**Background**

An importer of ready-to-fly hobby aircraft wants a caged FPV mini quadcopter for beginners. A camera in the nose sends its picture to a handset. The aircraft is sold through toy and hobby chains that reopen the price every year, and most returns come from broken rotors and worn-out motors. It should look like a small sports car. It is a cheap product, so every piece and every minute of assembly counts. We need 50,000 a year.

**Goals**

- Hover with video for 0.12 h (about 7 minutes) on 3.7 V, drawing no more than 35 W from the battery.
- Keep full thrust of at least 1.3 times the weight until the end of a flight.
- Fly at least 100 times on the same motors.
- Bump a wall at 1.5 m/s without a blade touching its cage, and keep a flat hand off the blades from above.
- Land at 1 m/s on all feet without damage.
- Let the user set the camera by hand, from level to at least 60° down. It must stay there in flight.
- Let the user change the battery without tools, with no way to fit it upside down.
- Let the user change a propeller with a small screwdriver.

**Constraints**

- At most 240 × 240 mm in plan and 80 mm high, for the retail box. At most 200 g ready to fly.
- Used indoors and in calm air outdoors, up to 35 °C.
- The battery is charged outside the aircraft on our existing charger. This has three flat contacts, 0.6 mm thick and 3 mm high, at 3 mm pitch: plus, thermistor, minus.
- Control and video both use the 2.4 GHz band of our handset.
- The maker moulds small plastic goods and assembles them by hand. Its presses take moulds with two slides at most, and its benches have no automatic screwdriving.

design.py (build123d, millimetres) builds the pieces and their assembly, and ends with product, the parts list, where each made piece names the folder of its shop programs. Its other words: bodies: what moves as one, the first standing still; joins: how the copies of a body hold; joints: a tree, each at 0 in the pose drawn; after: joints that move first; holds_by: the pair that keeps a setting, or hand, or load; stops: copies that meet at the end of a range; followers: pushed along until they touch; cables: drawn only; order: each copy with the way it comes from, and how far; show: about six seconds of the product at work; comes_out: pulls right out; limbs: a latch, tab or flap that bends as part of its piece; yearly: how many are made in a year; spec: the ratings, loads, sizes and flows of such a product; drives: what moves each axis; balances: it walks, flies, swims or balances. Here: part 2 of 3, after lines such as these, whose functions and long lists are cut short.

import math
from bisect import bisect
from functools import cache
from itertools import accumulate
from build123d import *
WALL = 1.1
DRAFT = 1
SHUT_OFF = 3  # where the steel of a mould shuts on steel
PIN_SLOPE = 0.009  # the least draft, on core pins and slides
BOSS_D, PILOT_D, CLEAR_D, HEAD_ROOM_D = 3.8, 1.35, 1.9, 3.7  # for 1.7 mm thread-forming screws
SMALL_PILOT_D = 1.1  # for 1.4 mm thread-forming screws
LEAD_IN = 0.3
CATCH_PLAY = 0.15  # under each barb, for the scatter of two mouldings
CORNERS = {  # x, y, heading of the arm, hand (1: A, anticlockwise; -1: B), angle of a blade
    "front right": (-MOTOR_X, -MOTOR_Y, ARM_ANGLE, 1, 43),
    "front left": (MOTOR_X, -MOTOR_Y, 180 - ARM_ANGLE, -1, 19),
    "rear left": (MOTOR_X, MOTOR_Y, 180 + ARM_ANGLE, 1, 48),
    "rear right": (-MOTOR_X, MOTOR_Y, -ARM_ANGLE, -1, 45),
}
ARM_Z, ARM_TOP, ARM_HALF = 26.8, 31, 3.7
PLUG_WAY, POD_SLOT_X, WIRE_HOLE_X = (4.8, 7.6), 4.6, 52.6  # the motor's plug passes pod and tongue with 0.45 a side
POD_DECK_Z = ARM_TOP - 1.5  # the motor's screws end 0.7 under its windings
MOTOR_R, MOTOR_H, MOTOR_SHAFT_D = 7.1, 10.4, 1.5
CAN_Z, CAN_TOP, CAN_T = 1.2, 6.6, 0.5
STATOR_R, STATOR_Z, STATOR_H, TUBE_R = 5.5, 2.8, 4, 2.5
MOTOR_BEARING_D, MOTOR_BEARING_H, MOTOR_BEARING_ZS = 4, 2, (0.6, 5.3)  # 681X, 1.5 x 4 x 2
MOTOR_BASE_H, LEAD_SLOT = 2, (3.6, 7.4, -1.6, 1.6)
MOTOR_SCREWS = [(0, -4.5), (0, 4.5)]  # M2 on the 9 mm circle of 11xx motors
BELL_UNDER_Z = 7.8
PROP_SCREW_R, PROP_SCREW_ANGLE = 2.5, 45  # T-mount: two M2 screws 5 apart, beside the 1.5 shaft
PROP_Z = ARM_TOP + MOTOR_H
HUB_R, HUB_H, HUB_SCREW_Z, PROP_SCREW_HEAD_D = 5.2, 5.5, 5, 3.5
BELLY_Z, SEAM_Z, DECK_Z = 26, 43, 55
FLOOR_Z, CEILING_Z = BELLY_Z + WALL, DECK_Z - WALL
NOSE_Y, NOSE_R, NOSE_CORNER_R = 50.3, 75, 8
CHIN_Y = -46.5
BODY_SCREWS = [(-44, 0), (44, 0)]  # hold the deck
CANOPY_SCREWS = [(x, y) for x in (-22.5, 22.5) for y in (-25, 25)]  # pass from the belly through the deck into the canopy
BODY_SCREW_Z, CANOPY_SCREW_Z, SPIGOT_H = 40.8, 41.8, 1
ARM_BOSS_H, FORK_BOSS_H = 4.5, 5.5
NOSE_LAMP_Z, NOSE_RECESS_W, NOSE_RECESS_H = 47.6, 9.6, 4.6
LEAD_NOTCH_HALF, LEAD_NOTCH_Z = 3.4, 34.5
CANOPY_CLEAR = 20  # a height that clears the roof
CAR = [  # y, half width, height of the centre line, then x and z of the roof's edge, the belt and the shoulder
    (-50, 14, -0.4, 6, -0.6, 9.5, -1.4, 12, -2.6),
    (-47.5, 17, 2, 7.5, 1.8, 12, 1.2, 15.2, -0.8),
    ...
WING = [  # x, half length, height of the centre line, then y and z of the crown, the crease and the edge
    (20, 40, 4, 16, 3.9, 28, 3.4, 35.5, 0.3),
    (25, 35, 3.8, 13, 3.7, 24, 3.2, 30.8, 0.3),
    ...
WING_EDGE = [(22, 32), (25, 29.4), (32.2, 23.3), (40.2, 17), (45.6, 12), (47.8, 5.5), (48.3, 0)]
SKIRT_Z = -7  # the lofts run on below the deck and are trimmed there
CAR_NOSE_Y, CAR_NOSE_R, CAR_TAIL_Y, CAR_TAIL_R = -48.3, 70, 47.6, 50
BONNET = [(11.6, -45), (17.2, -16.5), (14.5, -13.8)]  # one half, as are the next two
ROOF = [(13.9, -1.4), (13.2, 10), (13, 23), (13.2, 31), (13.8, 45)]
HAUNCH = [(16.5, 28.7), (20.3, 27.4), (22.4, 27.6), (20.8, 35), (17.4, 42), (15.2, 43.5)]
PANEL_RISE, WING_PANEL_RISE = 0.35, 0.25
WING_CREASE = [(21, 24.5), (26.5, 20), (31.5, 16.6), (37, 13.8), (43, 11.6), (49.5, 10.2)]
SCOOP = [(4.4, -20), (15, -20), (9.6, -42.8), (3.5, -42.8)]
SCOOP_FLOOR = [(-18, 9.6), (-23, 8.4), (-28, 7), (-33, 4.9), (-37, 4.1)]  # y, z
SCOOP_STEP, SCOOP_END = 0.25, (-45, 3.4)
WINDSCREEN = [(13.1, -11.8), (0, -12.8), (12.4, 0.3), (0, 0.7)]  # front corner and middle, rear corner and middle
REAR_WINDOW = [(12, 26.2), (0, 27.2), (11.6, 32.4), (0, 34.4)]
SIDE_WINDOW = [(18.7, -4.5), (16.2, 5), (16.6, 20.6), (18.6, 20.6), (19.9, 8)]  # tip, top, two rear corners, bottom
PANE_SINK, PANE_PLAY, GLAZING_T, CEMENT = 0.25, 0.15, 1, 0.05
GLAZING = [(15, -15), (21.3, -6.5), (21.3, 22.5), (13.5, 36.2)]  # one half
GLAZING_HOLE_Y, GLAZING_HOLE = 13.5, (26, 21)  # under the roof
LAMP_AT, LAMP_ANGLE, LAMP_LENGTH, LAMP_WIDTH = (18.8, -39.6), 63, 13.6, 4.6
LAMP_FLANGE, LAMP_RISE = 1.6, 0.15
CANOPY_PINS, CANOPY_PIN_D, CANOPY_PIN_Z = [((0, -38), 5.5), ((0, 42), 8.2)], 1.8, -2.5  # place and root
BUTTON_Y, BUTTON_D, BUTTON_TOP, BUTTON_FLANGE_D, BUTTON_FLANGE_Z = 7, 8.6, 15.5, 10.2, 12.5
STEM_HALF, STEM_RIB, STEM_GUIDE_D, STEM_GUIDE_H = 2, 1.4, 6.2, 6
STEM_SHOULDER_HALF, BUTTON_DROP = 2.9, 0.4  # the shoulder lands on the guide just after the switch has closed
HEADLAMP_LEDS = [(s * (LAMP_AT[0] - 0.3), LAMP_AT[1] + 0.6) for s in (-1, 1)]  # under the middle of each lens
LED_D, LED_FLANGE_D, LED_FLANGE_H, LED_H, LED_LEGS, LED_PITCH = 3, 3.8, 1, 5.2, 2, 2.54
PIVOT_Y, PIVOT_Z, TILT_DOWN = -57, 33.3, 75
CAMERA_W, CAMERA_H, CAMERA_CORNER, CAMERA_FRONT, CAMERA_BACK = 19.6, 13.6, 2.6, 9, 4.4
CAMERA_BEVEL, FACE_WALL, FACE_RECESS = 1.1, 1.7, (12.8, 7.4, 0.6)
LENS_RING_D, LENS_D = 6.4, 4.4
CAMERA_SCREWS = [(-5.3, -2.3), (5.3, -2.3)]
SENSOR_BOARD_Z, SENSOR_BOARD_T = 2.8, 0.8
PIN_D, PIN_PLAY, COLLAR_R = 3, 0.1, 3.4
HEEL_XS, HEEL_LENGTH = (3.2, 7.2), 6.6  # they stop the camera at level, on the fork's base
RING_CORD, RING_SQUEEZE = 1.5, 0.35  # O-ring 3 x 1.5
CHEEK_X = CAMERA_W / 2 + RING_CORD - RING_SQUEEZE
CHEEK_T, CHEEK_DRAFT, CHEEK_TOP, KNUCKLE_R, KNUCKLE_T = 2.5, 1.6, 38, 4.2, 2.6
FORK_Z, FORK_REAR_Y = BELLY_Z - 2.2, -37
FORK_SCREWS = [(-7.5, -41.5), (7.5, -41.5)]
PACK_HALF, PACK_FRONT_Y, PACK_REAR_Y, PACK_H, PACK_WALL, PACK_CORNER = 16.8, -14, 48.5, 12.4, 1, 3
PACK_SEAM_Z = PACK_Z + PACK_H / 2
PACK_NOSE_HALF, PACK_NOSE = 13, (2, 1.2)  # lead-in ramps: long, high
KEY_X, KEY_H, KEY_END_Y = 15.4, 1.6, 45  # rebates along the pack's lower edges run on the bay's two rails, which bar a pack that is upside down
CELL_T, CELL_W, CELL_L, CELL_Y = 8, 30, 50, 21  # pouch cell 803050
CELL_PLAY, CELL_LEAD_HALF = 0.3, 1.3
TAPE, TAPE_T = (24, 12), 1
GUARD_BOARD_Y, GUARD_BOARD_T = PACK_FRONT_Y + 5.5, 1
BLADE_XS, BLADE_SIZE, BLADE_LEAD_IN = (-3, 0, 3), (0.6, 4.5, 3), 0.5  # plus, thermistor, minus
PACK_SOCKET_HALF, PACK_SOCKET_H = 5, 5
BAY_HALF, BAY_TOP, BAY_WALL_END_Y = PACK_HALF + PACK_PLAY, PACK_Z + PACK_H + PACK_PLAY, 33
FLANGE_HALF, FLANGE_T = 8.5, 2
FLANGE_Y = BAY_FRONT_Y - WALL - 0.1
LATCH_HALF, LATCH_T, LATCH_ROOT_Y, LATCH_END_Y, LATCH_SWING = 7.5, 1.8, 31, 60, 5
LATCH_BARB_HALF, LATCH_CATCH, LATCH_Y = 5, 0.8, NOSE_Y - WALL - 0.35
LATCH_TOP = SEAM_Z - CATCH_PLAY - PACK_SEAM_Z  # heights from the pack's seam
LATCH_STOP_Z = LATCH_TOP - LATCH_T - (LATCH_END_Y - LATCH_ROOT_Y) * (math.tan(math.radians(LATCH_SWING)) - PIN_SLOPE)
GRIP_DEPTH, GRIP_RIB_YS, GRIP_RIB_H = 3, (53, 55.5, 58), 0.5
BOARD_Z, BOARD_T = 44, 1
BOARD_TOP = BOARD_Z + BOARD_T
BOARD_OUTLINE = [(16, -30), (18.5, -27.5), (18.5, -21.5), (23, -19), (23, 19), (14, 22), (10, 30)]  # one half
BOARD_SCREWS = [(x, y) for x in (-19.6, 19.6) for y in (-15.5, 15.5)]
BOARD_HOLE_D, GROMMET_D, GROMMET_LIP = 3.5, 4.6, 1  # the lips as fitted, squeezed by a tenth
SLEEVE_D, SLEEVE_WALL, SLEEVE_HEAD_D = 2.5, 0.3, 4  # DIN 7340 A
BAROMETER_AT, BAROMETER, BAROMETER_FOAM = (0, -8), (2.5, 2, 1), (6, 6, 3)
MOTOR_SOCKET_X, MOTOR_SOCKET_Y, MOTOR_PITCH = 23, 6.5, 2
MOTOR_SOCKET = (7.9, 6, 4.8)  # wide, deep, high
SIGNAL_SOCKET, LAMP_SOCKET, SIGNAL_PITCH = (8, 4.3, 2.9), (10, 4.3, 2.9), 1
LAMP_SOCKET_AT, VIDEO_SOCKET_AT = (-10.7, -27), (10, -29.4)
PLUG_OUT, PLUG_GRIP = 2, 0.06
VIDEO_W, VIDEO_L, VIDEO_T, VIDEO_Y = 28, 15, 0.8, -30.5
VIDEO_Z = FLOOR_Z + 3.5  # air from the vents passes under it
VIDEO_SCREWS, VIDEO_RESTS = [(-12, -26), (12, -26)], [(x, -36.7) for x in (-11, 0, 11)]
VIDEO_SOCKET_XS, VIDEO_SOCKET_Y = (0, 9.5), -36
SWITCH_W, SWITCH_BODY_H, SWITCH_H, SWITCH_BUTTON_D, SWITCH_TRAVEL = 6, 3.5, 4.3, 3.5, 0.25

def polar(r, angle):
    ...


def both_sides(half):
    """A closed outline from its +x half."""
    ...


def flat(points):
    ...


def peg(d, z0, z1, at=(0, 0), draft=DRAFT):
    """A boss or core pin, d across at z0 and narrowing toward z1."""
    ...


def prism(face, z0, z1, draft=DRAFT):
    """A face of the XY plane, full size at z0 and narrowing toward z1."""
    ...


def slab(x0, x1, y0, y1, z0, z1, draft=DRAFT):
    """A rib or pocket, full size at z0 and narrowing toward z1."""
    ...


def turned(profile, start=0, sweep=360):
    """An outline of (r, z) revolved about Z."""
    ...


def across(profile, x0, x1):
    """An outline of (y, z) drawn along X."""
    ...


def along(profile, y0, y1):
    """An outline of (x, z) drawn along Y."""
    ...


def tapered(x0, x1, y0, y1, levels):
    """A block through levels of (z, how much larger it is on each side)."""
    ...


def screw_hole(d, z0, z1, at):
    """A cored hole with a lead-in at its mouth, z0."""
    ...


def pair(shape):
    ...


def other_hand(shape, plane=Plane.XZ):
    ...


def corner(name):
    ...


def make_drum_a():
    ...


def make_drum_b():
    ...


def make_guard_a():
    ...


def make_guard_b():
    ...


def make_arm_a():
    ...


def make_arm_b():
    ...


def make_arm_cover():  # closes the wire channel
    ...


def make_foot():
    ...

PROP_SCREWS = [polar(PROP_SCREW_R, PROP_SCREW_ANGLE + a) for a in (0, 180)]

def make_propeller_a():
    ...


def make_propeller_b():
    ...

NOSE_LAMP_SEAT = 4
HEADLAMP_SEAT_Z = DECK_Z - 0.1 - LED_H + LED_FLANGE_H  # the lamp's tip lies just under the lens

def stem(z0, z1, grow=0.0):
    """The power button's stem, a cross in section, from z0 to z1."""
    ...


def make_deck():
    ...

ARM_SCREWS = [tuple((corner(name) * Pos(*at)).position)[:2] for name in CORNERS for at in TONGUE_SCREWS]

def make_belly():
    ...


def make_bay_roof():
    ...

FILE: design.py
# Canopy

def evenly(rows, count):
    """Rows at even steps, on curves that pass through the given ones and never overshoot them."""
    at = [row[0] for row in rows]
    rates = [[(v - u) / (b[0] - a[0]) for u, v in zip(a, b)] for a, b in zip(rows, rows[1:])]
    slopes = [rates[0], *([2 * p * q / (p + q) if p * q > 0 else 0 for p, q in zip(a, b)] for a, b in zip(rates, rates[1:])), rates[-1]]
    out = []
    for i in range(count):
        s = at[0] + (at[-1] - at[0]) * i / (count - 1)
        k = min(bisect(at, s), len(rows) - 1) - 1
        h = at[k + 1] - at[k]
        t = (s - at[k]) / h
        out.append([(1 + 2 * t) * (1 - t) ** 2 * a + t * (1 - t) ** 2 * h * p + t * t * (3 - 2 * t) * b + t * t * (t - 1) * h * q
                    for a, b, p, q in zip(rows[k], rows[k + 1], slopes[k], slopes[k + 1])])
    return out


def arch(row):
    """Points of one section, from skirt to skirt, with its corners rounded."""
    y, width, height, *corners = row
    half = [*zip(corners[::2], corners[1::2]), (width, SKIRT_Z)]
    points = [Vector(x, y, z) for x, z in [*((-x, z) for x, z in reversed(half)), (0, height), *half]]
    for cut in (0.2, 0.27):
        points = [points[0], *[a + (b - a) * t for a, b in zip(points, points[1:]) for t in (cut, 1 - cut)][1:-1], points[-1]]
    return points


def sculpted(rows, count, depth):
    """A solid lofted along Y through the rows, its surface lying depth under theirs."""
    grid = [arch(row) for row in evenly(rows, count)]
    middle = grid[count // 2]
    run = [0, *accumulate((b - a).length for a, b in zip(middle, middle[1:]))]
    sections = []
    for i, line in enumerate(grid):
        points = []
        for j, p in enumerate(line):
            over = (line[min(j + 1, len(line) - 1)] - p).normalized() if j == 0 else (p - line[j - 1]).normalized()
            if 0 < j < len(line) - 1:
                over = over / (p - line[j - 1]).length + (line[j + 1] - p).normalized() / (line[j + 1] - p).length
            q = p - over.cross(grid[min(i + 1, count - 1)][j] - grid[max(i - 1, 0)][j]).normalized() * depth
            points.append(Vector(q.X, p.Y if i in (0, count - 1) else q.Y, q.Z))
        sections.append(Wire([Edge.make_spline(points, parameters=run), Edge.make_line(points[-1], points[0])]))
    return Solid.make_loft(sections)


@cache
def car(depth=0.0):
    return sculpted(CAR, 34, depth)


@cache
def wing(depth=0.0):
    return sculpted(WING, 9, depth).rotate(Axis.Z, -90)


def car_ends(depth, z0):
    """Rounds off the nose and the tail, from z0 up."""
    nose = peg(2 * (CAR_NOSE_R - depth), z0, CANOPY_CLEAR, (0, CAR_NOSE_Y + CAR_NOSE_R), 5)
    tail = peg(2 * (CAR_TAIL_R - depth), z0, CANOPY_CLEAR, (0, CAR_TAIL_Y - CAR_TAIL_R), 5)
    return nose & tail


def scoops(grow=0.0):
    with BuildSketch() as plan:
        Polygon(*SCOOP, align=None)
        fillet(plan.vertices(), 0.8)
        if grow:
            offset(amount=grow)
    with BuildPart() as scoop:
        with BuildSketch(Plane.YZ):
            with BuildLine():
                floor = Spline(*[(y, z - grow * 1.05) for y, z in SCOOP_FLOOR])
                Polyline(floor @ 1, floor @ 1 - Vector(SCOOP_STEP, SCOOP_STEP), (SCOOP_END[0], SCOOP_END[1] - grow * 1.05), (SCOOP_END[0], CANOPY_CLEAR), (SCOOP_FLOOR[0][0], CANOPY_CLEAR), floor @ 0)
            make_face()
        extrude(amount=CANOPY_CLEAR, dir=(1, 0, 0))
        add(prism(plan.sketch, SCOOP_FLOOR[0][1] + 1, 0, 2), mode=Mode.INTERSECT)
    return pair(scoop.solid())


@cache
def windows(shrink=0.0):
    """The four windows, seen from above."""
    with BuildSketch() as plan:
        for (x0, y0), front, (x1, y1), rear in (WINDSCREEN, REAR_WINDOW):
            with BuildLine():
                ThreePointArc((-x0, y0), front, (x0, y0))
                Line((x0, y0), (x1, y1))
                ThreePointArc((x1, y1), rear, (-x1, y1))
                Line((-x1, y1), (-x0, y0))
            make_face()
        for s in (-1, 1):
            tip, top, upper, lower, bottom = [(s * x, y) for x, y in SIDE_WINDOW]
            with BuildLine():
                ThreePointArc((tip[0] - s * 0.6, tip[1]), top, upper)
                Line(upper, lower)
                ThreePointArc(lower, bottom, (tip[0] + s * 0.6, tip[1]))
                Line((tip[0] + s * 0.6, tip[1]), (tip[0] - s * 0.6, tip[1]))
            make_face()
        fillet(plan.vertices(), 0.5)
    return [Face(face.outer_wire().offset_2d(-shrink)) if shrink else face for face in plan.faces()]


def lamp_oval(grow, z0):
    with BuildSketch() as oval:
        with Locations(LAMP_AT):
            Ellipse(LAMP_LENGTH / 2 + grow, LAMP_WIDTH / 2 + grow, rotation=LAMP_ANGLE)
    return prism(oval.sketch, z0, CANOPY_CLEAR, 0)


def wings(depth, z0):
    """Both wings from z0 up, their surface and their edge set in by depth."""
    half = [(x - depth * x / WING_EDGE[-1][0], y - depth * y / WING_EDGE[0][1]) for x, y in WING_EDGE]
    with BuildSketch() as plan:
        with BuildLine():
            edge = Spline(*half, *[(x, -y) for x, y in half[-2::-1]])
            Line(edge @ 1, edge @ 0)
        make_face()
    return pair(((wing(depth) if depth else creased_wing()) & prism(plan.sketch, z0, CANOPY_CLEAR, 0)).solid())


def creased_wing():
    """A wing with the panel that stands up between its two creases."""
    with BuildSketch() as panel:
        with BuildLine():
            rear, front = Spline(*WING_CREASE), Spline(*[(x, -y) for x, y in WING_CREASE])
            Line(rear @ 0, front @ 0)
            Line(rear @ 1, front @ 1)
        make_face()
    return wing() + (wing(-WING_PANEL_RISE) & prism(panel.sketch, -1, CANOPY_CLEAR, 0))


@cache
def canopy_skin():
    """The canopy as one solid, with the openings that the cavity forms."""
    with BuildSketch() as panels:  # bonnet and roof, and the haunches over the rear wheels
        Polygon(*both_sides(BONNET + ROOF), align=None)
        fillet(panels.vertices().group_by(Axis.Y)[0] + panels.vertices().group_by(Axis.Y)[-1], 4)
        for s in (-1, 1):
            Polygon(*[(s * x, y) for x, y in HAUNCH[::s]], align=None)
    with BuildPart() as skin:
        add(car() & car_ends(0, 0))
        add([car(-PANEL_RISE) & prism(face, 1, CANOPY_CLEAR, 0) for face in panels.faces()])
        add(wings(0, 0))
        add(scoops(), mode=Mode.SUBTRACT)
        add([prism(face, 5, CANOPY_CLEAR, 0) for face in windows()], mode=Mode.SUBTRACT)
        add(pair(lamp_oval(0, -1)), mode=Mode.SUBTRACT)
        add(peg(BUTTON_D + 0.4, 5, CANOPY_CLEAR, (0, BUTTON_Y), 0), mode=Mode.SUBTRACT)
    return skin.part


@cache
def canopy_room():
    with BuildPart() as room:
        add(car(WALL) & car_ends(WALL, -0.3))
        add(wings(WALL, -0.3))
        add(scoops(WALL), mode=Mode.SUBTRACT)
        add([peg(BOSS_D + 0.2, 10, 0, at).cut(screw_hole(PILOT_D, 0, 10, at)) for at in CANOPY_SCREWS], mode=Mode.SUBTRACT)
    return room.part


def canopy_pins():  # they find the deck before the button finds its hole
    r = CANOPY_PIN_D / 2
    return [turned([(0, CANOPY_PIN_Z), (r - LEAD_IN, CANOPY_PIN_Z), (r - 0.02, CANOPY_PIN_Z + 2 * LEAD_IN), (r + 0.08, root), (0, root)]).moved(Pos(*at)) for at, root in CANOPY_PINS]


@cache
def make_canopy():
    with BuildPart() as canopy:
        add(canopy_skin())
        add(canopy_room(), mode=Mode.SUBTRACT)
        add(canopy_pins())
    return canopy.part


GLAZING_DEPTH = WALL + CEMENT + GLAZING_T


@cache
def glazing_skin():
    with BuildSketch() as plan:
        Polygon(*both_sides(GLAZING), align=None)
        fillet(plan.vertices(), 2)
        with Locations((0, GLAZING_HOLE_Y)):
            RectangleRounded(*GLAZING_HOLE, 2, mode=Mode.SUBTRACT)
    with BuildPart() as skin:
        add(car(WALL + CEMENT) & prism(plan.sketch, 0, CANOPY_CLEAR, 0))
        add([car(PANE_SINK) & prism(face, 1, CANOPY_CLEAR, 0) for face in windows(PANE_PLAY)])
        add(peg(BUTTON_FLANGE_D + 0.6, 1, CANOPY_CLEAR, (0, BUTTON_Y), 0), mode=Mode.SUBTRACT)
    return skin.part


def make_glazing():
    with BuildPart() as glazing:
        add(glazing_skin())
        add(car(GLAZING_DEPTH), mode=Mode.SUBTRACT)
    return glazing.part


@cache
def lens_skin():
    with BuildPart() as skin:
        add(car(WALL + CEMENT) & lamp_oval(LAMP_FLANGE, 0))
        add(car(-LAMP_RISE) & lamp_oval(-PANE_PLAY, 0))
    return skin.part


@cache
def make_lens_left():
    with BuildPart() as lens:
        add(lens_skin())
        add(car(GLAZING_DEPTH), mode=Mode.SUBTRACT)
    return lens.part


def make_lens_right():
    return other_hand(make_lens_left(), Plane.YZ)


def make_button():
    with BuildPart() as button:
        with BuildSketch(Plane.XZ):
            Polygon((0, BUTTON_TOP - 1.4), (BUTTON_D / 2 - WALL - 0.1, BUTTON_TOP - 1.4), (BUTTON_D / 2 - WALL, BUTTON_FLANGE_Z), (BUTTON_FLANGE_D / 2, BUTTON_FLANGE_Z),
                    (BUTTON_FLANGE_D / 2 - 0.03, BUTTON_FLANGE_Z + 0.9), (BUTTON_D / 2, BUTTON_FLANGE_Z + 0.9), (BUTTON_D / 2 - 0.03, BUTTON_TOP - 0.3),
                    (BUTTON_D / 2 - 0.3, BUTTON_TOP), (0, BUTTON_TOP), align=None)
        revolve(axis=Axis.Z)
        add(stem(BUTTON_TOP - 1.4, BOARD_TOP + SWITCH_H - DECK_Z))
        add(slab(-STEM_SHOULDER_HALF, STEM_SHOULDER_HALF, -0.55, 0.55, BUTTON_TOP - 1.4, STEM_GUIDE_H + BUTTON_DROP, 0.6))
        with BuildSketch(Plane.XY.offset(BUTTON_TOP)):
            Circle(2.9)
            Circle(2.2, mode=Mode.SUBTRACT)
            Rectangle(2.6, 4, align=(Align.CENTER, Align.MAX), mode=Mode.SUBTRACT)
            with Locations((0, -1.3)):
                SlotOverall(4, 0.7, rotation=90)
        extrude(amount=-0.25, mode=Mode.SUBTRACT)
    return button.part


# Camera. Its pieces are drawn with z along the view and y up.

def camera_shell(depth, end_wall, bevel):
    """One half of the housing, from the seam to depth along z."""
    with BuildSketch() as outside:
        RectangleRounded(CAMERA_W, CAMERA_H, CAMERA_CORNER)
    with BuildSketch() as inside:
        RectangleRounded(CAMERA_W - 2 * WALL, CAMERA_H - 2 * WALL, CAMERA_CORNER - WALL)
    end = -1 if depth > 0 else 0
    with BuildPart() as room:
        add(prism(inside.sketch, 0, depth - math.copysign(end_wall, depth)))
        chamfer(room.edges().group_by(Axis.Z)[end], bevel - 0.6)
    with BuildPart() as shell:
        add(prism(outside.sketch, 0, depth))
        chamfer(shell.edges().group_by(Axis.Z)[end], bevel)
        add(room.part, mode=Mode.SUBTRACT)
        add(camera_bores(), mode=Mode.SUBTRACT)
    return shell.part


def camera_bores():
    """The bearings of the fork's pins."""
    with BuildPart() as bores:
        with BuildSketch(Plane.YZ):
            Circle(PIN_D / 2 + PIN_PLAY)
        extrude(amount=CAMERA_W / 2 + 1, both=True)
    return bores.part


def make_camera_front():
    wide, high, deep = FACE_RECESS
    with BuildPart() as front:
        add(camera_shell(CAMERA_FRONT, FACE_WALL, CAMERA_BEVEL))
        with BuildSketch(Plane.XY.offset(CAMERA_FRONT)):
            RectangleRounded(wide, high, 1)
            Circle(LENS_RING_D / 2, mode=Mode.SUBTRACT)
        extrude(amount=-deep, mode=Mode.SUBTRACT)
        add(screw_hole(LENS_D + 0.1, CAMERA_FRONT, CAMERA_FRONT - FACE_WALL, (0, 0)), mode=Mode.SUBTRACT)
        seat = SENSOR_BOARD_Z + SENSOR_BOARD_T
        add([peg(3.2, CAMERA_FRONT - FACE_WALL, seat, at) for at in CAMERA_SCREWS])
        add([screw_hole(SMALL_PILOT_D, seat, CAMERA_FRONT - FACE_WALL - 0.1, at) for at in CAMERA_SCREWS], mode=Mode.SUBTRACT)
    return front.part


CAMERA_SCREW_Z = SENSOR_BOARD_Z - WALL
LEAD_EXIT_HALF, LEAD_EXIT_Y, LEAD_EXIT_TOP = 3.9, 2, 5.4  # the lead's plug, 7 x 2.8 over all, passes it
HEEL_Y = BELLY_Z - PIVOT_Z - 0.06  # at the seam; the draft brings its end to the fork's base


def camera_lead_exit():
    return slab(-LEAD_EXIT_HALF, LEAD_EXIT_HALF, LEAD_EXIT_Y, LEAD_EXIT_TOP, -CAMERA_BACK - 0.5, WALL + 0.8 - CAMERA_BACK)


def camera_wells():
    return [peg(3.1, -CAMERA_BACK - 0.5, CAMERA_SCREW_Z, at, 0.7) for at in CAMERA_SCREWS]


def make_camera_back():
    with BuildPart() as back:
        add(camera_shell(-CAMERA_BACK, WALL, 1.5))
        add([peg(4.8, WALL - CAMERA_BACK - 0.1, SENSOR_BOARD_Z, at, 0.7) for at in CAMERA_SCREWS])  # they clamp the sensor's board
        add(pair(slab(*HEEL_XS, HEEL_Y, WALL - CAMERA_H / 2 - 0.05, 0, -HEEL_LENGTH, 0.6)))
        add(camera_wells(), mode=Mode.SUBTRACT)
        add([peg(1.6, SENSOR_BOARD_Z, CAMERA_SCREW_Z, at) for at in CAMERA_SCREWS], mode=Mode.SUBTRACT)
        add(camera_lead_exit(), mode=Mode.SUBTRACT)
    return back.part


def tilt_stop_y(z):
    """Where the camera's underside lies at a height, when it is tilted right down."""
    along, down = polar(1, TILT_DOWN - DRAFT)
    return PIVOT_Y + (CAMERA_H / 2 + (z - PIVOT_Z) * along) / down


CHEEK_ROOT = (PIVOT_Y + KNUCKLE_R + 0.05, PIVOT_Z - KNUCKLE_R + 0.6)  # y, z


def make_camera_fork():
    """Drawn where it sits on the body. The front edge of its base stops the camera at full tilt."""
    lean = math.tan(math.radians(DRAFT))
    pin_end = CAMERA_W / 2 - WALL - 0.1
    back_edge = [(CHIN_Y + 0.25, FORK_Z), (CHIN_Y - 0.1, CHEEK_TOP)]
    cheek = [(PIVOT_Y, PIVOT_Z + KNUCKLE_R - 1), (PIVOT_Y, PIVOT_Z - KNUCKLE_R + 1), CHEEK_ROOT, (tilt_stop_y(FORK_Z), FORK_Z), *back_edge]
    web = [*back_edge, (CHIN_Y - 1.4, CHEEK_TOP - 1), (CHIN_Y - 1.7, FORK_Z)]
    base = [(tilt_stop_y(BELLY_Z), BELLY_Z), (tilt_stop_y(FORK_Z), FORK_Z), (FORK_REAR_Y, FORK_Z), (FORK_REAR_Y, BELLY_Z)]
    knuckle_draft = [(CHEEK_X, PIVOT_Z), (CHEEK_X + 5 * lean, PIVOT_Z - 5), (CHEEK_X + KNUCKLE_T - 5 * lean, PIVOT_Z - 5), (CHEEK_X + KNUCKLE_T, PIVOT_Z),
                     (CHEEK_X + KNUCKLE_T - 5 * lean, PIVOT_Z + 5), (CHEEK_X + 5 * lean, PIVOT_Z + 5)]
    on_pivot = lambda x: Plane((x, PIVOT_Y, PIVOT_Z), x_dir=(0, 1, 0), z_dir=(1, 0, 0))
    with BuildPart() as side:
        with BuildSketch(on_pivot(CHEEK_X - 1)):
            Circle(KNUCKLE_R)
        extrude(amount=KNUCKLE_T + 1.05)
        fillet(side.edges().group_by(Axis.X)[-1], 0.9)
        add(Solid.extrude(flat([(x, PIVOT_Y - 6, z) for x, z in knuckle_draft]), (0, 12, 0)), mode=Mode.INTERSECT)
        add(across(cheek, 0, CAMERA_W) & slab(CHEEK_X - 0.1, CHEEK_X - 0.1 + CHEEK_T, PIVOT_Y - 2, CHIN_Y + 2, FORK_Z, CHEEK_TOP + 1, CHEEK_DRAFT))
        with BuildSketch(on_pivot(CHEEK_X + 0.5)):
            Circle(PIN_D / 2)
        extrude(amount=pin_end - CHEEK_X - 0.5)
        chamfer(side.edges().group_by(Axis.X)[0], LEAD_IN)
    with BuildPart() as fork:
        add(pair(side.solid()))
        add(pair(across(web, 0, CAMERA_W) & slab(HEEL_XS[1] + 0.5, CHEEK_X + 1, PIVOT_Y, CHIN_Y + 2, FORK_Z, CHEEK_TOP + 1)))  # brace the cheeks
        add(across(base, -CHEEK_X - CHEEK_T + 0.4, CHEEK_X + CHEEK_T - 0.4))
        add([peg(CLEAR_D + 0.1, BELLY_Z, FORK_Z, at) for at in FORK_SCREWS], mode=Mode.SUBTRACT)
        with BuildSketch(on_pivot(CHEEK_X + 0.5)):  # collar that takes the O-ring's thrust
            Circle(COLLAR_R)
        extrude(amount=CAMERA_W / 2 - CHEEK_X - 0.5)
    return fork.part


# Battery pack. Its two halves are drawn about their seam.

def pack_plan(inset):
    with BuildSketch() as plan:
        with Locations((0, (PACK_FRONT_Y + PACK_REAR_Y) / 2)):
            RectangleRounded(2 * (PACK_HALF - inset), PACK_REAR_Y - PACK_FRONT_Y - 2 * inset, PACK_CORNER - inset)
    return plan.sketch


def pack_socket_notch(way):
    return slab(-PACK_SOCKET_HALF - 0.1, PACK_SOCKET_HALF + 0.1, PACK_FRONT_Y - 1, PACK_FRONT_Y + 3, -way * 1.5, way * (PACK_SOCKET_H / 2 + 0.05))


def pack_nose(way, grow=0.0):
    """What the lead-in ramp takes off the front edge; with grow, what the wall behind it takes of the room."""
    (long, high), face = PACK_NOSE, PACK_H / 2
    ramp = [(PACK_FRONT_Y - long, face - 2 * high - grow), (PACK_FRONT_Y + 2 * long, face + high - grow), (PACK_FRONT_Y - long, face + high)]
    return across([(y, way * z) for y, z in ramp], -PACK_NOSE_HALF - grow, PACK_NOSE_HALF + grow)


def pack_half(way):
    floor = way * (PACK_H / 2 - PACK_WALL)
    bulkhead_y = CELL_Y - CELL_L / 2 - CELL_PLAY
    with BuildPart() as half:
        add(prism(pack_plan(0), 0, way * PACK_H / 2))
        chamfer(half.edges().group_by(Axis.Z)[-1 if way > 0 else 0], LEAD_IN)
        add(pack_nose(way), mode=Mode.SUBTRACT)
        add(prism(pack_plan(PACK_WALL), 0, floor) - pack_nose(way, PACK_WALL + 0.15), mode=Mode.SUBTRACT)
        for y in (GUARD_BOARD_Y - 0.05 - WALL, GUARD_BOARD_Y + GUARD_BOARD_T + 0.05):  # slot of the protection board
            add(pair(slab(PACK_HALF - 5, PACK_HALF - 0.5, y, y + WALL, floor, floor - way * 2.8, 0.6)))
        add(slab(0.5 - PACK_HALF, PACK_HALF - 0.5, bulkhead_y - 1, bulkhead_y, floor, way * CELL_LEAD_HALF, 0.6))
        add(pack_socket_notch(way), mode=Mode.SUBTRACT)
    return half.part


def grip_room():
    return slab(WALL - LATCH_HALF, LATCH_HALF - WALL, PACK_REAR_Y + 0.05, LATCH_END_Y - WALL, 0, WALL - GRIP_DEPTH)


def make_battery_case():
    bottom, inner = -PACK_H / 2, PACK_HALF - PACK_WALL
    floor, ledge = bottom + PACK_WALL, bottom + KEY_H + PACK_WALL
    haunch = [(KEY_X - PACK_WALL - 0.05, floor), (inner + 0.3, floor), (inner + 0.3, ledge), (KEY_X - 0.3, ledge), (KEY_X - PACK_WALL, ledge - 0.8)]
    rebate = [(KEY_X - 1.2, PACK_FRONT_Y - 1), (PACK_HALF + 1, PACK_FRONT_Y - 1), (PACK_HALF + 1, PACK_REAR_Y + 1), (KEY_X, PACK_REAR_Y + 1), (KEY_X, PACK_FRONT_Y + 2)]
    with BuildPart() as case:
        add(pack_half(-1))
        add(pair(along(haunch, PACK_FRONT_Y, PACK_REAR_Y) & prism(pack_plan(PACK_WALL - 0.3), 0, floor, 0)))
        add(pair(prism(flat(rebate), bottom + KEY_H, bottom, -DRAFT)), mode=Mode.SUBTRACT)
        add(pair(slab(inner - 1.1, inner + 0.05, GUARD_BOARD_Y + 1.6, GUARD_BOARD_Y + 3.7, ledge - 0.9, 1.2, 0.6)))  # tabs that locate the lid for welding
        add(pair(slab(7, 10, PACK_FRONT_Y + PACK_WALL - 0.05, PACK_FRONT_Y + PACK_WALL + 1.05, floor, 1.2, 0.6)))
        add(slab(-CELL_W / 2 + 3, CELL_W / 2 - 3, CELL_Y + CELL_L / 2 + CELL_PLAY, PACK_REAR_Y - PACK_WALL + 0.05, floor, 1.2, 0.6))  # also the flat stop behind the cell
        add(slab(-LATCH_HALF, LATCH_HALF, PACK_REAR_Y - 0.5, LATCH_END_Y, 0, -GRIP_DEPTH))  # grip
        add(grip_room(), mode=Mode.SUBTRACT)
        add([slab(1.5 - LATCH_HALF, LATCH_HALF - 1.5, y, y + 1, -GRIP_DEPTH, -GRIP_DEPTH - GRIP_RIB_H) for y in GRIP_RIB_YS])
        add(slab(-LATCH_HALF, LATCH_HALF, LATCH_END_Y - WALL, LATCH_END_Y, 0, LATCH_STOP_Z, 0.6))  # the latch's stop
    return case.part


def latch_gap(end, start=LATCH_ROOT_Y, floor=None):
    """The room under the latch, from y = start to end, and down to the lid or to a floor. A slide forms it."""
    def section(y):
        x, lean = LATCH_HALF + 0.2 + (y - LATCH_ROOT_Y) * math.tan(math.radians(SHUT_OFF)), PIN_SLOPE * (y - LATCH_ROOT_Y)
        return flat([(s * x, y, z) for s, z in zip((-1, 1, 1, -1), [PACK_H / 2 - lean if floor is None else floor] * 2 + [LATCH_TOP - LATCH_T + lean] * 2)]).outer_wire()

    return Solid.make_loft([section(start), section(end)], ruled=True)


def make_battery_lid():
    top, root = PACK_H / 2, LATCH_ROOT_Y - LATCH_T
    barb_top = LATCH_TOP + CATCH_PLAY + LATCH_CATCH
    barb = [(LATCH_Y - 3.3, LATCH_TOP), (LATCH_Y, LATCH_TOP), (LATCH_Y, barb_top), (LATCH_Y - 0.7, barb_top)]
    gusset = across([(root - 9, top), (root + 0.2, top), (root + 0.2, LATCH_TOP)], -1, 1) & slab(-0.55, 0.55, 0, LATCH_ROOT_Y, top, LATCH_TOP + 1, 0.6)
    with BuildPart() as lid:
        add(pack_half(1))
        add(slab(-LATCH_HALF, LATCH_HALF, root, LATCH_END_Y, top, LATCH_TOP))
        add(latch_gap(LATCH_END_Y + 1), mode=Mode.SUBTRACT)
        with GridLocations(LATCH_HALF - 1, 1, 3, 1):  # they stiffen the lid at the latch's root
            add(gusset)
        add(across(barb, -LATCH_BARB_HALF, LATCH_BARB_HALF))
        add([slab(1.5 - LATCH_HALF, LATCH_HALF - 1.5, y, y + 1, LATCH_TOP, LATCH_TOP + GRIP_RIB_H) for y in GRIP_RIB_YS])
    return lid.part


def pad(width, length, thickness):
    with BuildPart() as piece:
        with BuildSketch():
            RectangleRounded(width, length, 1)
        extrude(amount=thickness)
    return piece.part


def make_foam_tape():
    return pad(*TAPE, TAPE_T)


def make_barometer_foam():
    return pad(*BAROMETER_FOAM)


def make_main_board():
    with BuildPart() as board:
        with BuildSketch():
            Polygon(*both_sides(BOARD_OUTLINE), align=None)
            with Locations(*BOARD_SCREWS):
                Circle(BOARD_HOLE_D / 2, mode=Mode.SUBTRACT)
        extrude(amount=BOARD_T)
    return board.part


# Bought parts

BASE = (Align.CENTER, Align.CENTER, Align.MIN)

def make_motor_base():
    with BuildPart() as base:
        Cylinder(MOTOR_R - 0.3, 1, align=BASE)
        Cylinder(STATOR_R + 0.5, MOTOR_BASE_H, align=BASE)
        Cylinder(TUBE_R, MOTOR_BEARING_ZS[1] + MOTOR_BEARING_H, align=BASE)
        Cylinder(1.6, MOTOR_H, align=BASE, mode=Mode.SUBTRACT)
        Cylinder(MOTOR_BEARING_D / 2, MOTOR_BEARING_ZS[0] + MOTOR_BEARING_H, align=BASE, mode=Mode.SUBTRACT)
        with Locations((0, 0, MOTOR_BEARING_ZS[1])):
            Cylinder(MOTOR_BEARING_D / 2, MOTOR_BEARING_H, align=BASE, mode=Mode.SUBTRACT)
        with Locations(*MOTOR_SCREWS):
            Cylinder(1, MOTOR_BASE_H, align=BASE, mode=Mode.SUBTRACT)
        add(slab(*LEAD_SLOT, 0, MOTOR_BASE_H, 0), mode=Mode.SUBTRACT)
    return base.part


def make_motor_stator():  # nine wound teeth
    with BuildPart() as stator:
        with BuildSketch(Plane.XY.offset(STATOR_Z)):
            Circle(STATOR_R)
            Circle(STATOR_R - 0.5, mode=Mode.SUBTRACT)
            with PolarLocations(STATOR_R, 9, 20):
                Rectangle(2, 0.8, mode=Mode.SUBTRACT)
            with PolarLocations(3.9, 9):
                Rectangle(2.5, 0.9)
            Circle(TUBE_R + 0.5)
            Circle(TUBE_R, mode=Mode.SUBTRACT)
        extrude(amount=STATOR_H)
        with Locations((0, 0, STATOR_Z + STATOR_H / 2)), PolarLocations(4, 9):
            Box(1.6, 2, STATOR_H + 1.2)
    return stator.part


def make_motor_bearing():
    with BuildPart() as bearing:
        Cylinder(MOTOR_BEARING_D / 2, MOTOR_BEARING_H, align=BASE)
        Cylinder(MOTOR_SHAFT_D / 2 + 0.02, MOTOR_BEARING_H, align=BASE, mode=Mode.SUBTRACT)
    return bearing.part


def make_motor_can():  # steel ring with twelve magnets
    with BuildPart() as can:
        with BuildSketch(Plane.XY.offset(CAN_Z)):
            Circle(MOTOR_R)
            Circle(MOTOR_R - CAN_T, mode=Mode.SUBTRACT)
        extrude(amount=CAN_TOP - CAN_Z)
        magnet = [(STATOR_R + 0.2, STATOR_Z), (MOTOR_R - CAN_T, STATOR_Z), (MOTOR_R - CAN_T, CAN_TOP), (STATOR_R + 0.2, CAN_TOP)]
        add([turned(magnet, 30 * k + 3, 24) for k in range(12)])
    return can.part


def make_motor_bell():  # with its shaft and the clip under the lower bearing
    shaft, clip_z = MOTOR_SHAFT_D / 2, MOTOR_BEARING_ZS[0] - 0.05
    upper = MOTOR_BEARING_ZS[1] + MOTOR_BEARING_H + 0.05
    with BuildPart() as bell:
        with BuildSketch(Plane.XZ):
            Polygon((0, -0.4), (shaft, -0.4), (shaft, clip_z - 0.3), (1.4, clip_z - 0.3), (1.4, clip_z), (shaft, clip_z), (shaft, upper), (1.3, upper), (1.3, BELL_UNDER_Z), (MOTOR_R - 1.6, BELL_UNDER_Z),
                    (MOTOR_R - 0.9, CAN_TOP), (MOTOR_R, CAN_TOP), (MOTOR_R, CAN_TOP + 0.9), (MOTOR_R - 1.2, MOTOR_H - 1.2), (HUB_R - 0.8, MOTOR_H - 0.7), (HUB_R - 0.8, MOTOR_H),
                    (shaft, MOTOR_H), (shaft, MOTOR_H + 4.3), (shaft - 0.2, MOTOR_H + 4.5), (0, MOTOR_H + 4.5), align=None)
        revolve(axis=Axis.Z)
        vent = [(HUB_R - 0.5, CAN_TOP + 0.1), (MOTOR_R - 0.7, CAN_TOP + 0.1), (MOTOR_R - 0.7, MOTOR_H), (HUB_R - 0.5, MOTOR_H)]
        add([turned(vent, 60 * k + 10, 40) for k in range(6)], mode=Mode.SUBTRACT)
        with Locations(*[(x, y, BELL_UNDER_Z) for x, y in PROP_SCREWS]):
            Cylinder(1, MOTOR_H - BELL_UNDER_Z, align=BASE, mode=Mode.SUBTRACT)
    return bell.part


def pan_screw(d, length, head_d, head_h, point=0.0):
    """A cross-recessed pan-head screw: the head stands on z = 0."""
    tip = [(0.15, -length), (d / 2, point - length)] if point else [(d / 2 - 0.2, -length), (d / 2, 0.2 - length)]
    with BuildPart() as screw:
        with BuildSketch(Plane.XZ):
            Polygon((0, -length), *tip, (d / 2, 0), (head_d / 2, 0), (head_d / 2, 0.55 * head_h), (0.33 * head_d, head_h), (0, head_h), align=None)
        revolve(axis=Axis.Z)
        with Locations((0, 0, head_h)):
            for angle in (0, 90):
                Box(0.55 * head_d, 0.13 * head_d, head_h, rotation=(0, 0, angle), mode=Mode.SUBTRACT)
    return screw.part


def make_tapping_screw(d, length):
    return pan_screw(d, length, round(1.9 * d, 1), 0.83 * d, 0.8 * d)


def make_motor_screw():
    return pan_screw(2, 3, 4, 1.6)


def make_propeller_screw():
    return pan_screw(2, 7, PROP_SCREW_HEAD_D, 1.3)


def make_grommet():
    with BuildPart() as grommet:
        with Locations((0, 0, -GROMMET_LIP), (0, 0, BOARD_T)):
            Cylinder(GROMMET_D / 2, GROMMET_LIP, align=BASE)
        Cylinder(BOARD_HOLE_D / 2, BOARD_T, align=BASE)
        Hole(SLEEVE_D / 2)
    return grommet.part


def make_grommet_sleeve():  # the screw clamps the bay roof through it, not through the rubber
    with BuildPart() as sleeve:
        with Locations((0, 0, -GROMMET_LIP)):
            Cylinder(SLEEVE_D / 2, BOARD_T + 2 * GROMMET_LIP, align=BASE)
        with Locations((0, 0, BOARD_T + GROMMET_LIP)):
            Cylinder(SLEEVE_HEAD_D / 2, SLEEVE_WALL, align=BASE)
        Hole(SLEEVE_D / 2 - SLEEVE_WALL)
    return sleeve.part


def make_o_ring():
    with BuildPart() as ring:
        Torus((PIN_D + RING_CORD) / 2, RING_CORD / 2)
    return ring.part


def make_led():
    with BuildPart() as led:
        Cylinder(LED_D / 2, LED_H, align=BASE)
        fillet(led.edges().group_by(Axis.Z)[-1], LED_D / 2 - 0.1)
        Cylinder(LED_FLANGE_D / 2, LED_FLANGE_H, align=BASE)
        with Locations((0, 0, -LED_LEGS)), GridLocations(LED_PITCH, 1, 2, 1):
            Box(0.5, 0.5, LED_LEGS, align=BASE)
    return led.part


def make_camera_module():
    seat = SENSOR_BOARD_Z + SENSOR_BOARD_T
    with BuildPart() as module:
        with BuildSketch(Plane.XY.offset(SENSOR_BOARD_Z)):
            RectangleRounded(15.5, 10, 1)
            with Locations(*CAMERA_SCREWS):
                Circle(0.8, mode=Mode.SUBTRACT)
        extrude(amount=SENSOR_BOARD_T)
        with Locations((0, 0, seat)):
            Box(6.5, 6.5, 3, align=BASE)
            Cylinder(LENS_D / 2, CAMERA_FRONT - 0.7 - seat, align=BASE)
        with Locations((0, 0, CAMERA_FRONT - 0.7)):
            Cone(0.7, 1.3, 0.6, mode=Mode.SUBTRACT)
    return module.part


def socket(size, grip=0.0):
    """A keyed wire-to-board socket lying on z = 0, its mouth at x = 0 facing +x; with grip, the plug that is so much too wide for it."""
    wide, deep, high = size
    with BuildPart() as plug:
        with Locations((1.3 - deep, 0, 0.5)):
            Box(deep - 1.3 + PLUG_OUT, wide - 1.4 + grip, high - 1.3, align=(Align.MIN, Align.CENTER, Align.MIN))
            Box(deep - 1.3, 1.5, high - 0.9, align=(Align.MIN, Align.CENTER, Align.MIN))  # key
    if grip:
        return plug.part
    with BuildPart() as housing:
        Box(deep, wide, high, align=(Align.MAX, Align.CENTER, Align.MIN))
        add(plug.part, mode=Mode.SUBTRACT)
    return housing.part


def make_motor_socket():
    return socket(MOTOR_SOCKET)


def make_motor_plug():
    return socket(MOTOR_SOCKET, PLUG_GRIP)


def make_signal_socket():
    return socket(SIGNAL_SOCKET)


def make_signal_plug():
    return socket(SIGNAL_SOCKET, PLUG_GRIP)


def make_lamp_socket():
    return socket(LAMP_SOCKET)


def make_lamp_plug():
    return socket(LAMP_SOCKET, PLUG_GRIP)


def upright(x, y, z):
    """The place of a small socket that stands on a board with its mouth up."""
    return Plane((x, y - SIGNAL_SOCKET[2] / 2, z + SIGNAL_SOCKET[1]), x_dir=(0, 0, 1), z_dir=(0, 1, 0)).location


VIDEO_SOCKETS = [upright(x, VIDEO_SOCKET_Y, VIDEO_Z + VIDEO_T) for x in VIDEO_SOCKET_XS]


def make_video_module():  # with two upright sockets
    with BuildPart() as module:
        with BuildSketch(Plane.XY.offset(VIDEO_Z)):
            with Locations((0, VIDEO_Y)):
                Rectangle(VIDEO_W, VIDEO_L)
            with Locations(*VIDEO_SCREWS):
                Circle(0.8, mode=Mode.SUBTRACT)
        extrude(amount=VIDEO_T)
        with Locations((0, VIDEO_Y + 2, VIDEO_Z + VIDEO_T)):
            Box(VIDEO_W - 9, VIDEO_L - 6, 1.8, align=BASE)  # screening can
        add([make_signal_socket().moved(place) for place in VIDEO_SOCKETS])
    return module.part


def make_barometer():
    with BuildPart() as sensor:
        Box(*BAROMETER, align=BASE)
    return sensor.part


def make_switch_body():
    with BuildPart() as body:
        Box(SWITCH_W, SWITCH_W, SWITCH_BODY_H, align=BASE)
        with GridLocations(SWITCH_W + 1.5, 4.5, 2, 2):
            Box(1.5, 0.7, 0.3, align=BASE)
        with Locations((0, 0, SWITCH_BODY_H - 0.8 - SWITCH_TRAVEL)):
            Cylinder(SWITCH_BUTTON_D / 2 + 0.1, SWITCH_H, align=BASE, mode=Mode.SUBTRACT)
    return body.part


def make_switch_button():
    with BuildPart() as button:
        with Locations((0, 0, SWITCH_BODY_H - 0.8)):
            Cylinder(SWITCH_BUTTON_D / 2, SWITCH_H - SWITCH_BODY_H + 0.8, align=BASE)
    return button.part


CELL_Z = PACK_WALL - PACK_H / 2 + TAPE_T


def make_cell():  # drawn about the pack's seam
    with BuildPart() as cell:
        with Locations((0, CELL_Y, CELL_Z)):
            Box(CELL_W, CELL_L, CELL_T, align=BASE)
        fillet(cell.edges().filter_by(Axis.Y), 2)
    return cell.part


def make_protection_board():  # with its blade socket
    (thick, length, high), play = BLADE_SIZE, 0.1
    slot = tapered(-thick / 2 - play, thick / 2 + play, -high / 2 - play, high / 2 + play, [(0, BLADE_LEAD_IN), (2 * BLADE_LEAD_IN, 0), (length + play, 0)])
    with BuildPart() as board:
        with Locations((0, GUARD_BOARD_Y + GUARD_BOARD_T / 2)):
            Box(2 * (KEY_X - PACK_WALL - 0.25), GUARD_BOARD_T, PACK_H - 2 * PACK_WALL)
        with Locations((0, (PACK_FRONT_Y + GUARD_BOARD_Y) / 2)):
            Box(2 * PACK_SOCKET_HALF, GUARD_BOARD_Y - PACK_FRONT_Y, PACK_SOCKET_H)
        add([slot.moved(Location((x, PACK_FRONT_Y, 0), (-90, 0, 0))) for x in BLADE_XS], mode=Mode.SUBTRACT)  # its contact springs reach into the slots
    return board.part


BLADE_TAIL_Y = FLANGE_Y - FLANGE_T - 1.5


def make_battery_connector():
    thick, length, high = BLADE_SIZE
    tip, foot = PACK_FRONT_Y + length, FLOOR_Z - PACK_SEAM_Z
    with BuildPart() as connector:
        add(tapered(-FLANGE_HALF, FLANGE_HALF, FLANGE_Y - FLANGE_T, FLANGE_Y, [(foot, -BLADE_LEAD_IN), (foot + 1.5, 0), (BAY_TOP - PACK_SEAM_Z, 0)]))
        with BuildSketch():
            with Locations(*[(x, 0) for x in BLADE_XS]):
                Polygon(*both_sides([(thick / 2, BLADE_TAIL_Y), (thick / 2, tip - 0.6), (thick / 6, tip)]), align=None)
        extrude(amount=high / 2, both=True)
    return connector.part


# Where things sit

UPSIDE_DOWN = Rot(180, 0, 0)
CAMERA = Location((0, PIVOT_Y, PIVOT_Z), (90, 0, 0))
ON_DECK = Location((0, 0, DECK_Z))
PACK = Location((0, 0, PACK_SEAM_Z))
HAND_A = [name for name in CORNERS if CORNERS[name][3] > 0]
HAND_B = [name for name in CORNERS if CORNERS[name][3] < 0]
SWITCH = Location((0, BUTTON_Y, BOARD_TOP))
NOSE_LED = Location((0, NOSE_LAMP_SEAT + LED_FLANGE_H - NOSE_Y, NOSE_LAMP_Z), (90, 0, 0))
LEDS = [*(Location((x, y, HEADLAMP_SEAT_Z - LED_FLANGE_H)) for x, y in HEADLAMP_LEDS), NOSE_LED]
TAIL_LED = Rot(0, 0, 180) * NOSE_LED
BOARD_SOCKET = Location((*VIDEO_SOCKET_AT, BOARD_TOP), -90)
LAMP_PLUG = upright(*LAMP_SOCKET_AT, BOARD_TOP)


def motor(name):
    return corner(name) * Pos(0, 0, ARM_TOP)


def propeller(name):
    x, y, _, _, blade = CORNERS[name]
    return Location((x, y, PROP_Z), blade)


def rotor(name):
    """The bell, turned so that its tapped holes lie under the propeller's."""
    return propeller(name) * Location((0, 0, -MOTOR_H), (CORNERS[name][3] - 1) * PROP_SCREW_ANGLE)


def motor_socket(name):
    x, y = CORNERS[name][:2]
    return Location((math.copysign(MOTOR_SOCKET_X, x), math.copysign(MOTOR_SOCKET_Y, y), BOARD_TOP), 0 if x > 0 else 180)


if __name__ == "__main__":
    drum_b, guard_b, arm_b, propeller_b = make_drum_b(), make_guard_b(), make_arm_b(), make_propeller_b()
    arm_cover, foot, grommet, led = make_arm_cover(), make_foot(), make_grommet(), make_led()
    motor_base, stator, bearing, can, bell = make_motor_base(), make_motor_stator(), make_motor_bearing(), make_motor_can(), make_motor_bell()
    motor_screw, propeller_screw = make_motor_screw(), make_propeller_screw()
    body_screw, arm_screw, board_screw, canopy_screw = (make_tapping_screw(1.7, length) for length in (6, 8, 12, 18))
    video_screw, camera_screw, sleeve = make_tapping_screw(1.4, 4), make_tapping_screw(1.4, 5), make_grommet_sleeve()
    power_socket, power_plug, signal_plug = make_motor_socket(), make_motor_plug(), make_signal_plug()
    assembly = Compound(children=[
        Location() * make_belly(),  # Belly-1
        Location() * make_deck(),  # Deck-1
        Location() * make_bay_roof(),  # Bay roof-1
        ON_DECK * make_canopy(),  # Canopy-1
        ON_DECK * make_glazing(),  # Glazing-1
        ON_DECK * make_lens_left(),  # Left lens-1
        ON_DECK * make_lens_right(),  # Right lens-1
        Location((0, BUTTON_Y, DECK_Z)) * make_button(),  # Power button-1
        *[corner(name) * make_arm_a() for name in HAND_A],  # Arm A
        *[corner(name) * arm_b for name in HAND_B],  # Arm B
        *[corner(name) * make_drum_a() for name in HAND_A],  # Drum A
        *[corner(name) * drum_b for name in HAND_B],  # Drum B
        *[corner(name) * make_guard_a() for name in HAND_A],  # Guard A
        *[corner(name) * guard_b for name in HAND_B],  # Guard B
        *[propeller(name) * make_propeller_a() for name in HAND_A],  # Propeller A
        *[propeller(name) * propeller_b for name in HAND_B],  # Propeller B
        *[corner(name) * arm_cover for name in CORNERS],  # Arm cover
        *[corner(name) * foot for name in CORNERS],  # Foot
        *[motor(name) * motor_base for name in CORNERS],  # Motor base
        *[motor(name) * stator for name in CORNERS],  # Motor stator
        *[motor(name) * Pos(0, 0, z) * bearing for name in CORNERS for z in MOTOR_BEARING_ZS],  # Motor bearing
        *[rotor(name) * can for name in CORNERS],  # Motor can
        *[rotor(name) * bell for name in CORNERS],  # Motor bell
        *[corner(name) * Pos(*at, POD_DECK_Z) * UPSIDE_DOWN * motor_screw for name in CORNERS for at in MOTOR_SCREWS],  # Motor screw
        *[rotor(name) * Pos(*at, MOTOR_H + HUB_SCREW_Z) * propeller_screw for name in CORNERS for at in PROP_SCREWS],  # Propeller screw
        *[Pos(*at, ARM_Z) * UPSIDE_DOWN * arm_screw for at in ARM_SCREWS],  # Arm screw
        *[Pos(*at, BODY_SCREW_Z) * UPSIDE_DOWN * body_screw for at in BODY_SCREWS],  # Body screw
        *[Pos(*at, CANOPY_SCREW_Z) * UPSIDE_DOWN * canopy_screw for at in CANOPY_SCREWS],  # Canopy screw
        *[Pos(*at, FORK_Z) * UPSIDE_DOWN * arm_screw for at in FORK_SCREWS],  # Fork screw
        *[Pos(*at, BOARD_TOP + GROMMET_LIP + SLEEVE_WALL) * board_screw for at in BOARD_SCREWS],  # Board screw
        *[CAMERA * Pos(*at, CAMERA_SCREW_Z) * UPSIDE_DOWN * camera_screw for at in CAMERA_SCREWS],  # Camera screw
        Location() * make_camera_fork(),  # Camera fork-1
        CAMERA * make_camera_front(),  # Camera front-1
        CAMERA * make_camera_back(),  # Camera back-1
        CAMERA * make_camera_module(),  # Camera module-1
        Location((-(CAMERA_W / 2 + CHEEK_X) / 2, PIVOT_Y, PIVOT_Z), (0, 90, 0)) * make_o_ring(),  # Friction ring-1
        Location((0, 0, BOARD_Z)) * make_main_board(),  # Main board-1
        *[Pos(*at, BOARD_Z) * grommet for at in BOARD_SCREWS],  # Grommet
        *[Pos(*at, BOARD_Z) * sleeve for at in BOARD_SCREWS],  # Grommet sleeve
        Location((*BAROMETER_AT, BOARD_TOP)) * make_barometer(),  # Barometer-1
        Location((*BAROMETER_AT, BOARD_TOP + BAROMETER[2])) * make_barometer_foam(),  # Barometer foam-1
        SWITCH * make_switch_body(),  # Switch body-1
        SWITCH * make_switch_button(),  # Switch button-1
        *[motor_socket(name) * power_socket for name in CORNERS],  # Motor socket
        *[motor_socket(name) * power_plug for name in CORNERS],  # Motor plug
        BOARD_SOCKET * make_signal_socket(),  # Signal socket-1
        *[place * signal_plug for place in [BOARD_SOCKET, *VIDEO_SOCKETS]],  # Signal plug
        LAMP_PLUG * make_lamp_socket(),  # Lamp socket-1
        LAMP_PLUG * make_lamp_plug(),  # Lamp plug-1
        *[place * led for place in LEDS],  # Lamp
        TAIL_LED * led,  # Tail lamp-1
        Location() * make_video_module(),  # Video module-1
        *[Pos(*at, VIDEO_Z + VIDEO_T) * video_screw for at in VIDEO_SCREWS],  # Video screw
        PACK * Location((0, CELL_Y, CELL_Z - TAPE_T), 90) * make_foam_tape(),  # Foam tape-1
        PACK * make_battery_connector(),  # Battery connector-1
        PACK * make_battery_case(),  # Battery case-1
        PACK * make_battery_lid(),  # Battery lid-1
        PACK * make_cell(),  # Cell-1
        PACK * make_protection_board(),  # Protection board-1
    ])


def made(folder, material, finish):
    return {"folder": folder, "material": material, "finish": finish}


def bought(name, material, finish, grams, **more):
    return {"bought": name, "material": material, "finish": finish, "grams": grams, **more}


def tapped(d, pitch, places, z0, z1):
    return [{"male": False, "d": d, "pitch": pitch, "from": [x, y, z0], "to": [x, y, z1]} for x, y in places]


BLACK, ORANGE, SMOKE = "#141416 plastic", "#ff7416 plastic", "#8a7d78 plastic"
MOTOR = "brushless outrunner motor 1104, 8500 KV, 0.12 ohm, 3.7 V, 4.5 A, 5.5 A peak, shaft 1.5, T-mount"
TACT = "tactile switch 6 x 6 x 4.3, surface mount, 1.6 N"


def copies(piece, numbers):
    return [f"{piece}-{n}" for n in numbers]


def of_corner(piece, name, each=1):
    """The copies of a piece at one corner; pieces that come in two hands take their letter."""
    if piece in ("Arm", "Drum", "Guard", "Propeller"):
        letter, hand = ("A", HAND_A) if name in HAND_A else ("B", HAND_B)
        return [f"{piece} {letter}-{hand.index(name) + 1}"]
    first = list(CORNERS).index(name) * each + 1
    return copies(piece, range(first, first + each))


def all_corners(piece, each=1):
    return [copy for name in CORNERS for copy in of_corner(piece, name, each)]


def step(put, way=None, travel=30):
    return {"put": put, **({"from": way, "travel": travel} if way else {})}


UP, DOWN, FORWARD, BACK = [0, 0, 1], [0, 0, -1], [0, -1, 0], [0, 1, 0]


def on_frame(point, way, place=Location()):
    start = (place * Pos(*point)).position
    return ["frame", list(start), list(((place * Pos(Vector(point) + Vector(way))).position - start).normalized())]


def motor_lead(name, core):
    """One of a motor's three wires: down into the pod, along the arm, up into the wing and to its plug."""
    y, z, bend = 0.9 * core * CORNERS[name][3], ARM_Z + 1.4, 2.7
    x0, x1, plug_z = LEAD_SLOT[0] + 0.8, WIRE_HOLE_X, MOTOR_SOCKET[2] / 2 - 0.1
    arm, plug, pole = corner(name), motor_socket(name), -MOTOR_PITCH * core * CORNERS[name][3]
    return {"d": 0.8, "finish": ("red pvc", "black pvc", "yellow pvc")[core], "through": [
        on_frame((x0, y, ARM_TOP + STATOR_Z - 0.6), DOWN, arm), on_frame((x0, y, z + bend), DOWN, arm), on_frame((x0 + bend, y, z), (1, 0, 0), arm),
        on_frame((x1 - bend, y, z), (1, 0, 0), arm), on_frame((x1, y, z + bend), UP, arm), on_frame((x1, y, ARM_TOP + ARM_BOSS_H), UP, arm),
        on_frame((PLUG_OUT + 5, pole, plug_z - 4), (-0.3, 0, 1), plug), on_frame((PLUG_OUT, pole, plug_z), (-1, 0, 0), plug)]}


VIDEO_PLUG_Z = VIDEO_Z + VIDEO_T + SIGNAL_SOCKET[1] + PLUG_OUT
BOARD_PLUG_Y, BOARD_PLUG_Z = VIDEO_SOCKET_AT[1] - PLUG_OUT, BOARD_TOP + SIGNAL_SOCKET[2] / 2


def camera_lead(core):
    """One of six wires. It slides in the belly's notch, and the loop behind it pays out the 9 mm that the tilt takes."""
    x, z, bend = 0.9 * core, PIVOT_Z + (LEAD_EXIT_Y + LEAD_EXIT_TOP) / 2 - 0.1, 1.9
    loop = [(4, 33, DOWN), (3, 30.5, BACK), (2, 33, UP), (2, VIDEO_PLUG_Z + 1.4, UP), (1, VIDEO_PLUG_Z + 3.5, BACK), (0, VIDEO_PLUG_Z, DOWN)]  # bends ahead of the plug, z, way
    return {"d": 0.6, "finish": "#eadfc4 plastic", "through": [
        ["camera", [x, PIVOT_Y - SENSOR_BOARD_Z, z], BACK], ["camera", [x, PIVOT_Y + CAMERA_BACK - 0.6, z + 0.6], [0, 1, 0.5]],
        on_frame((x, CHIN_Y - 3.8, z + 2), BACK), on_frame((x, CHIN_Y, LEAD_NOTCH_Z + 2.5), (0, 1, -0.7)),
        *(on_frame((x, VIDEO_SOCKET_Y - ahead * bend, height), way) for ahead, height, way in loop)]}


def battery_lead(x, y, d, colour):
    return {"d": d, "finish": colour, "through": [on_frame((x, BLADE_TAIL_Y, PACK_SEAM_Z), FORWARD), on_frame((x, y, PACK_SEAM_Z + BLADE_TAIL_Y - y), UP), on_frame((x, y, BOARD_Z), UP)]}


def cell_lead(x, colour):
    return {"d": 1.8, "finish": colour, "through": [["pack", [x, y, PACK_SEAM_Z], FORWARD] for y in (CELL_Y - CELL_L / 2, GUARD_BOARD_Y + GUARD_BOARD_T)]}


LOOP_R, LOOP_Z = 2.2, DECK_Z + 1.3
LAMP_PLUG_Z = BOARD_TOP + LAMP_SOCKET[1] + PLUG_OUT


def lamp_leads(lamp, pair_x, side, *between):
    """A lamp's two wires. They come from in front (side -1) or behind (1), and arch up through the deck's window, where their plug is gripped and put in from above."""
    def wire(leg):
        x, y = LAMP_SOCKET_AT[0] + pair_x + leg * SIGNAL_PITCH, LAMP_SOCKET_AT[1]
        spots = [*((Vector(at) + Vector(apart) * leg, way) for at, way, apart in between), ((x, y + side * 2 * LOOP_R, LOOP_Z), UP),
                 ((x, y + side * LOOP_R, LOOP_Z + LOOP_R), (0, -side, 0)), ((x, y, LOOP_Z), DOWN), ((x, y, LAMP_PLUG_Z), DOWN)]
        return [on_frame((leg * LED_PITCH, 0, -LED_LEGS), DOWN, lamp), *(on_frame(*spot) for spot in spots)]

    return [{"d": 0.6, "finish": colour, "through": wire(leg)} for leg, colour in ((-0.5, "red pvc"), (0.5, "black pvc"))]


product = {
    "name": "Caged FPV mini quadcopter",
    "yearly": 50000,
    "pieces": {
        "Belly": made("belly", "ABS", BLACK),
        "Deck": made("deck", "ABS", BLACK),
        "Bay roof": made("bay_roof", "ABS", BLACK),
        "Canopy": made("canopy", "ABS", ORANGE),
        "Glazing": made("glazing", "PC", "#0c0c0e plastic"),
        "Left lens": made("lens_left", "PC", "#8a5a52 plastic"),
        "Right lens": made("lens_right", "PC", "#8a5a52 plastic"),
        "Power button": made("button", "ABS", ORANGE),
        "Arm A": made("arm_a", "PA6", BLACK),
        "Arm B": made("arm_b", "PA6", BLACK),
        "Drum A": made("drum_a", "PP", BLACK),
        "Drum B": made("drum_b", "PP", BLACK),
        "Guard A": made("guard_a", "PP", BLACK),
        "Guard B": made("guard_b", "PP", BLACK),
        "Propeller A": made("propeller_a", "PC", SMOKE),
        "Propeller B": made("propeller_b", "PC", SMOKE),
        "Arm cover": made("arm_cover", "PP", "#66625f plastic"),
        "Foot": made("foot", "TPE", "#66625f plastic"),
        "Camera fork": made("camera_fork", "ABS", BLACK),
        "Camera front": made("camera_front", "ABS", BLACK),
        "Camera back": made("camera_back", "ABS", BLACK),
        "Battery case": made("battery_case", "ABS", BLACK),
        "Battery lid": made("battery_lid", "ABS", BLACK),
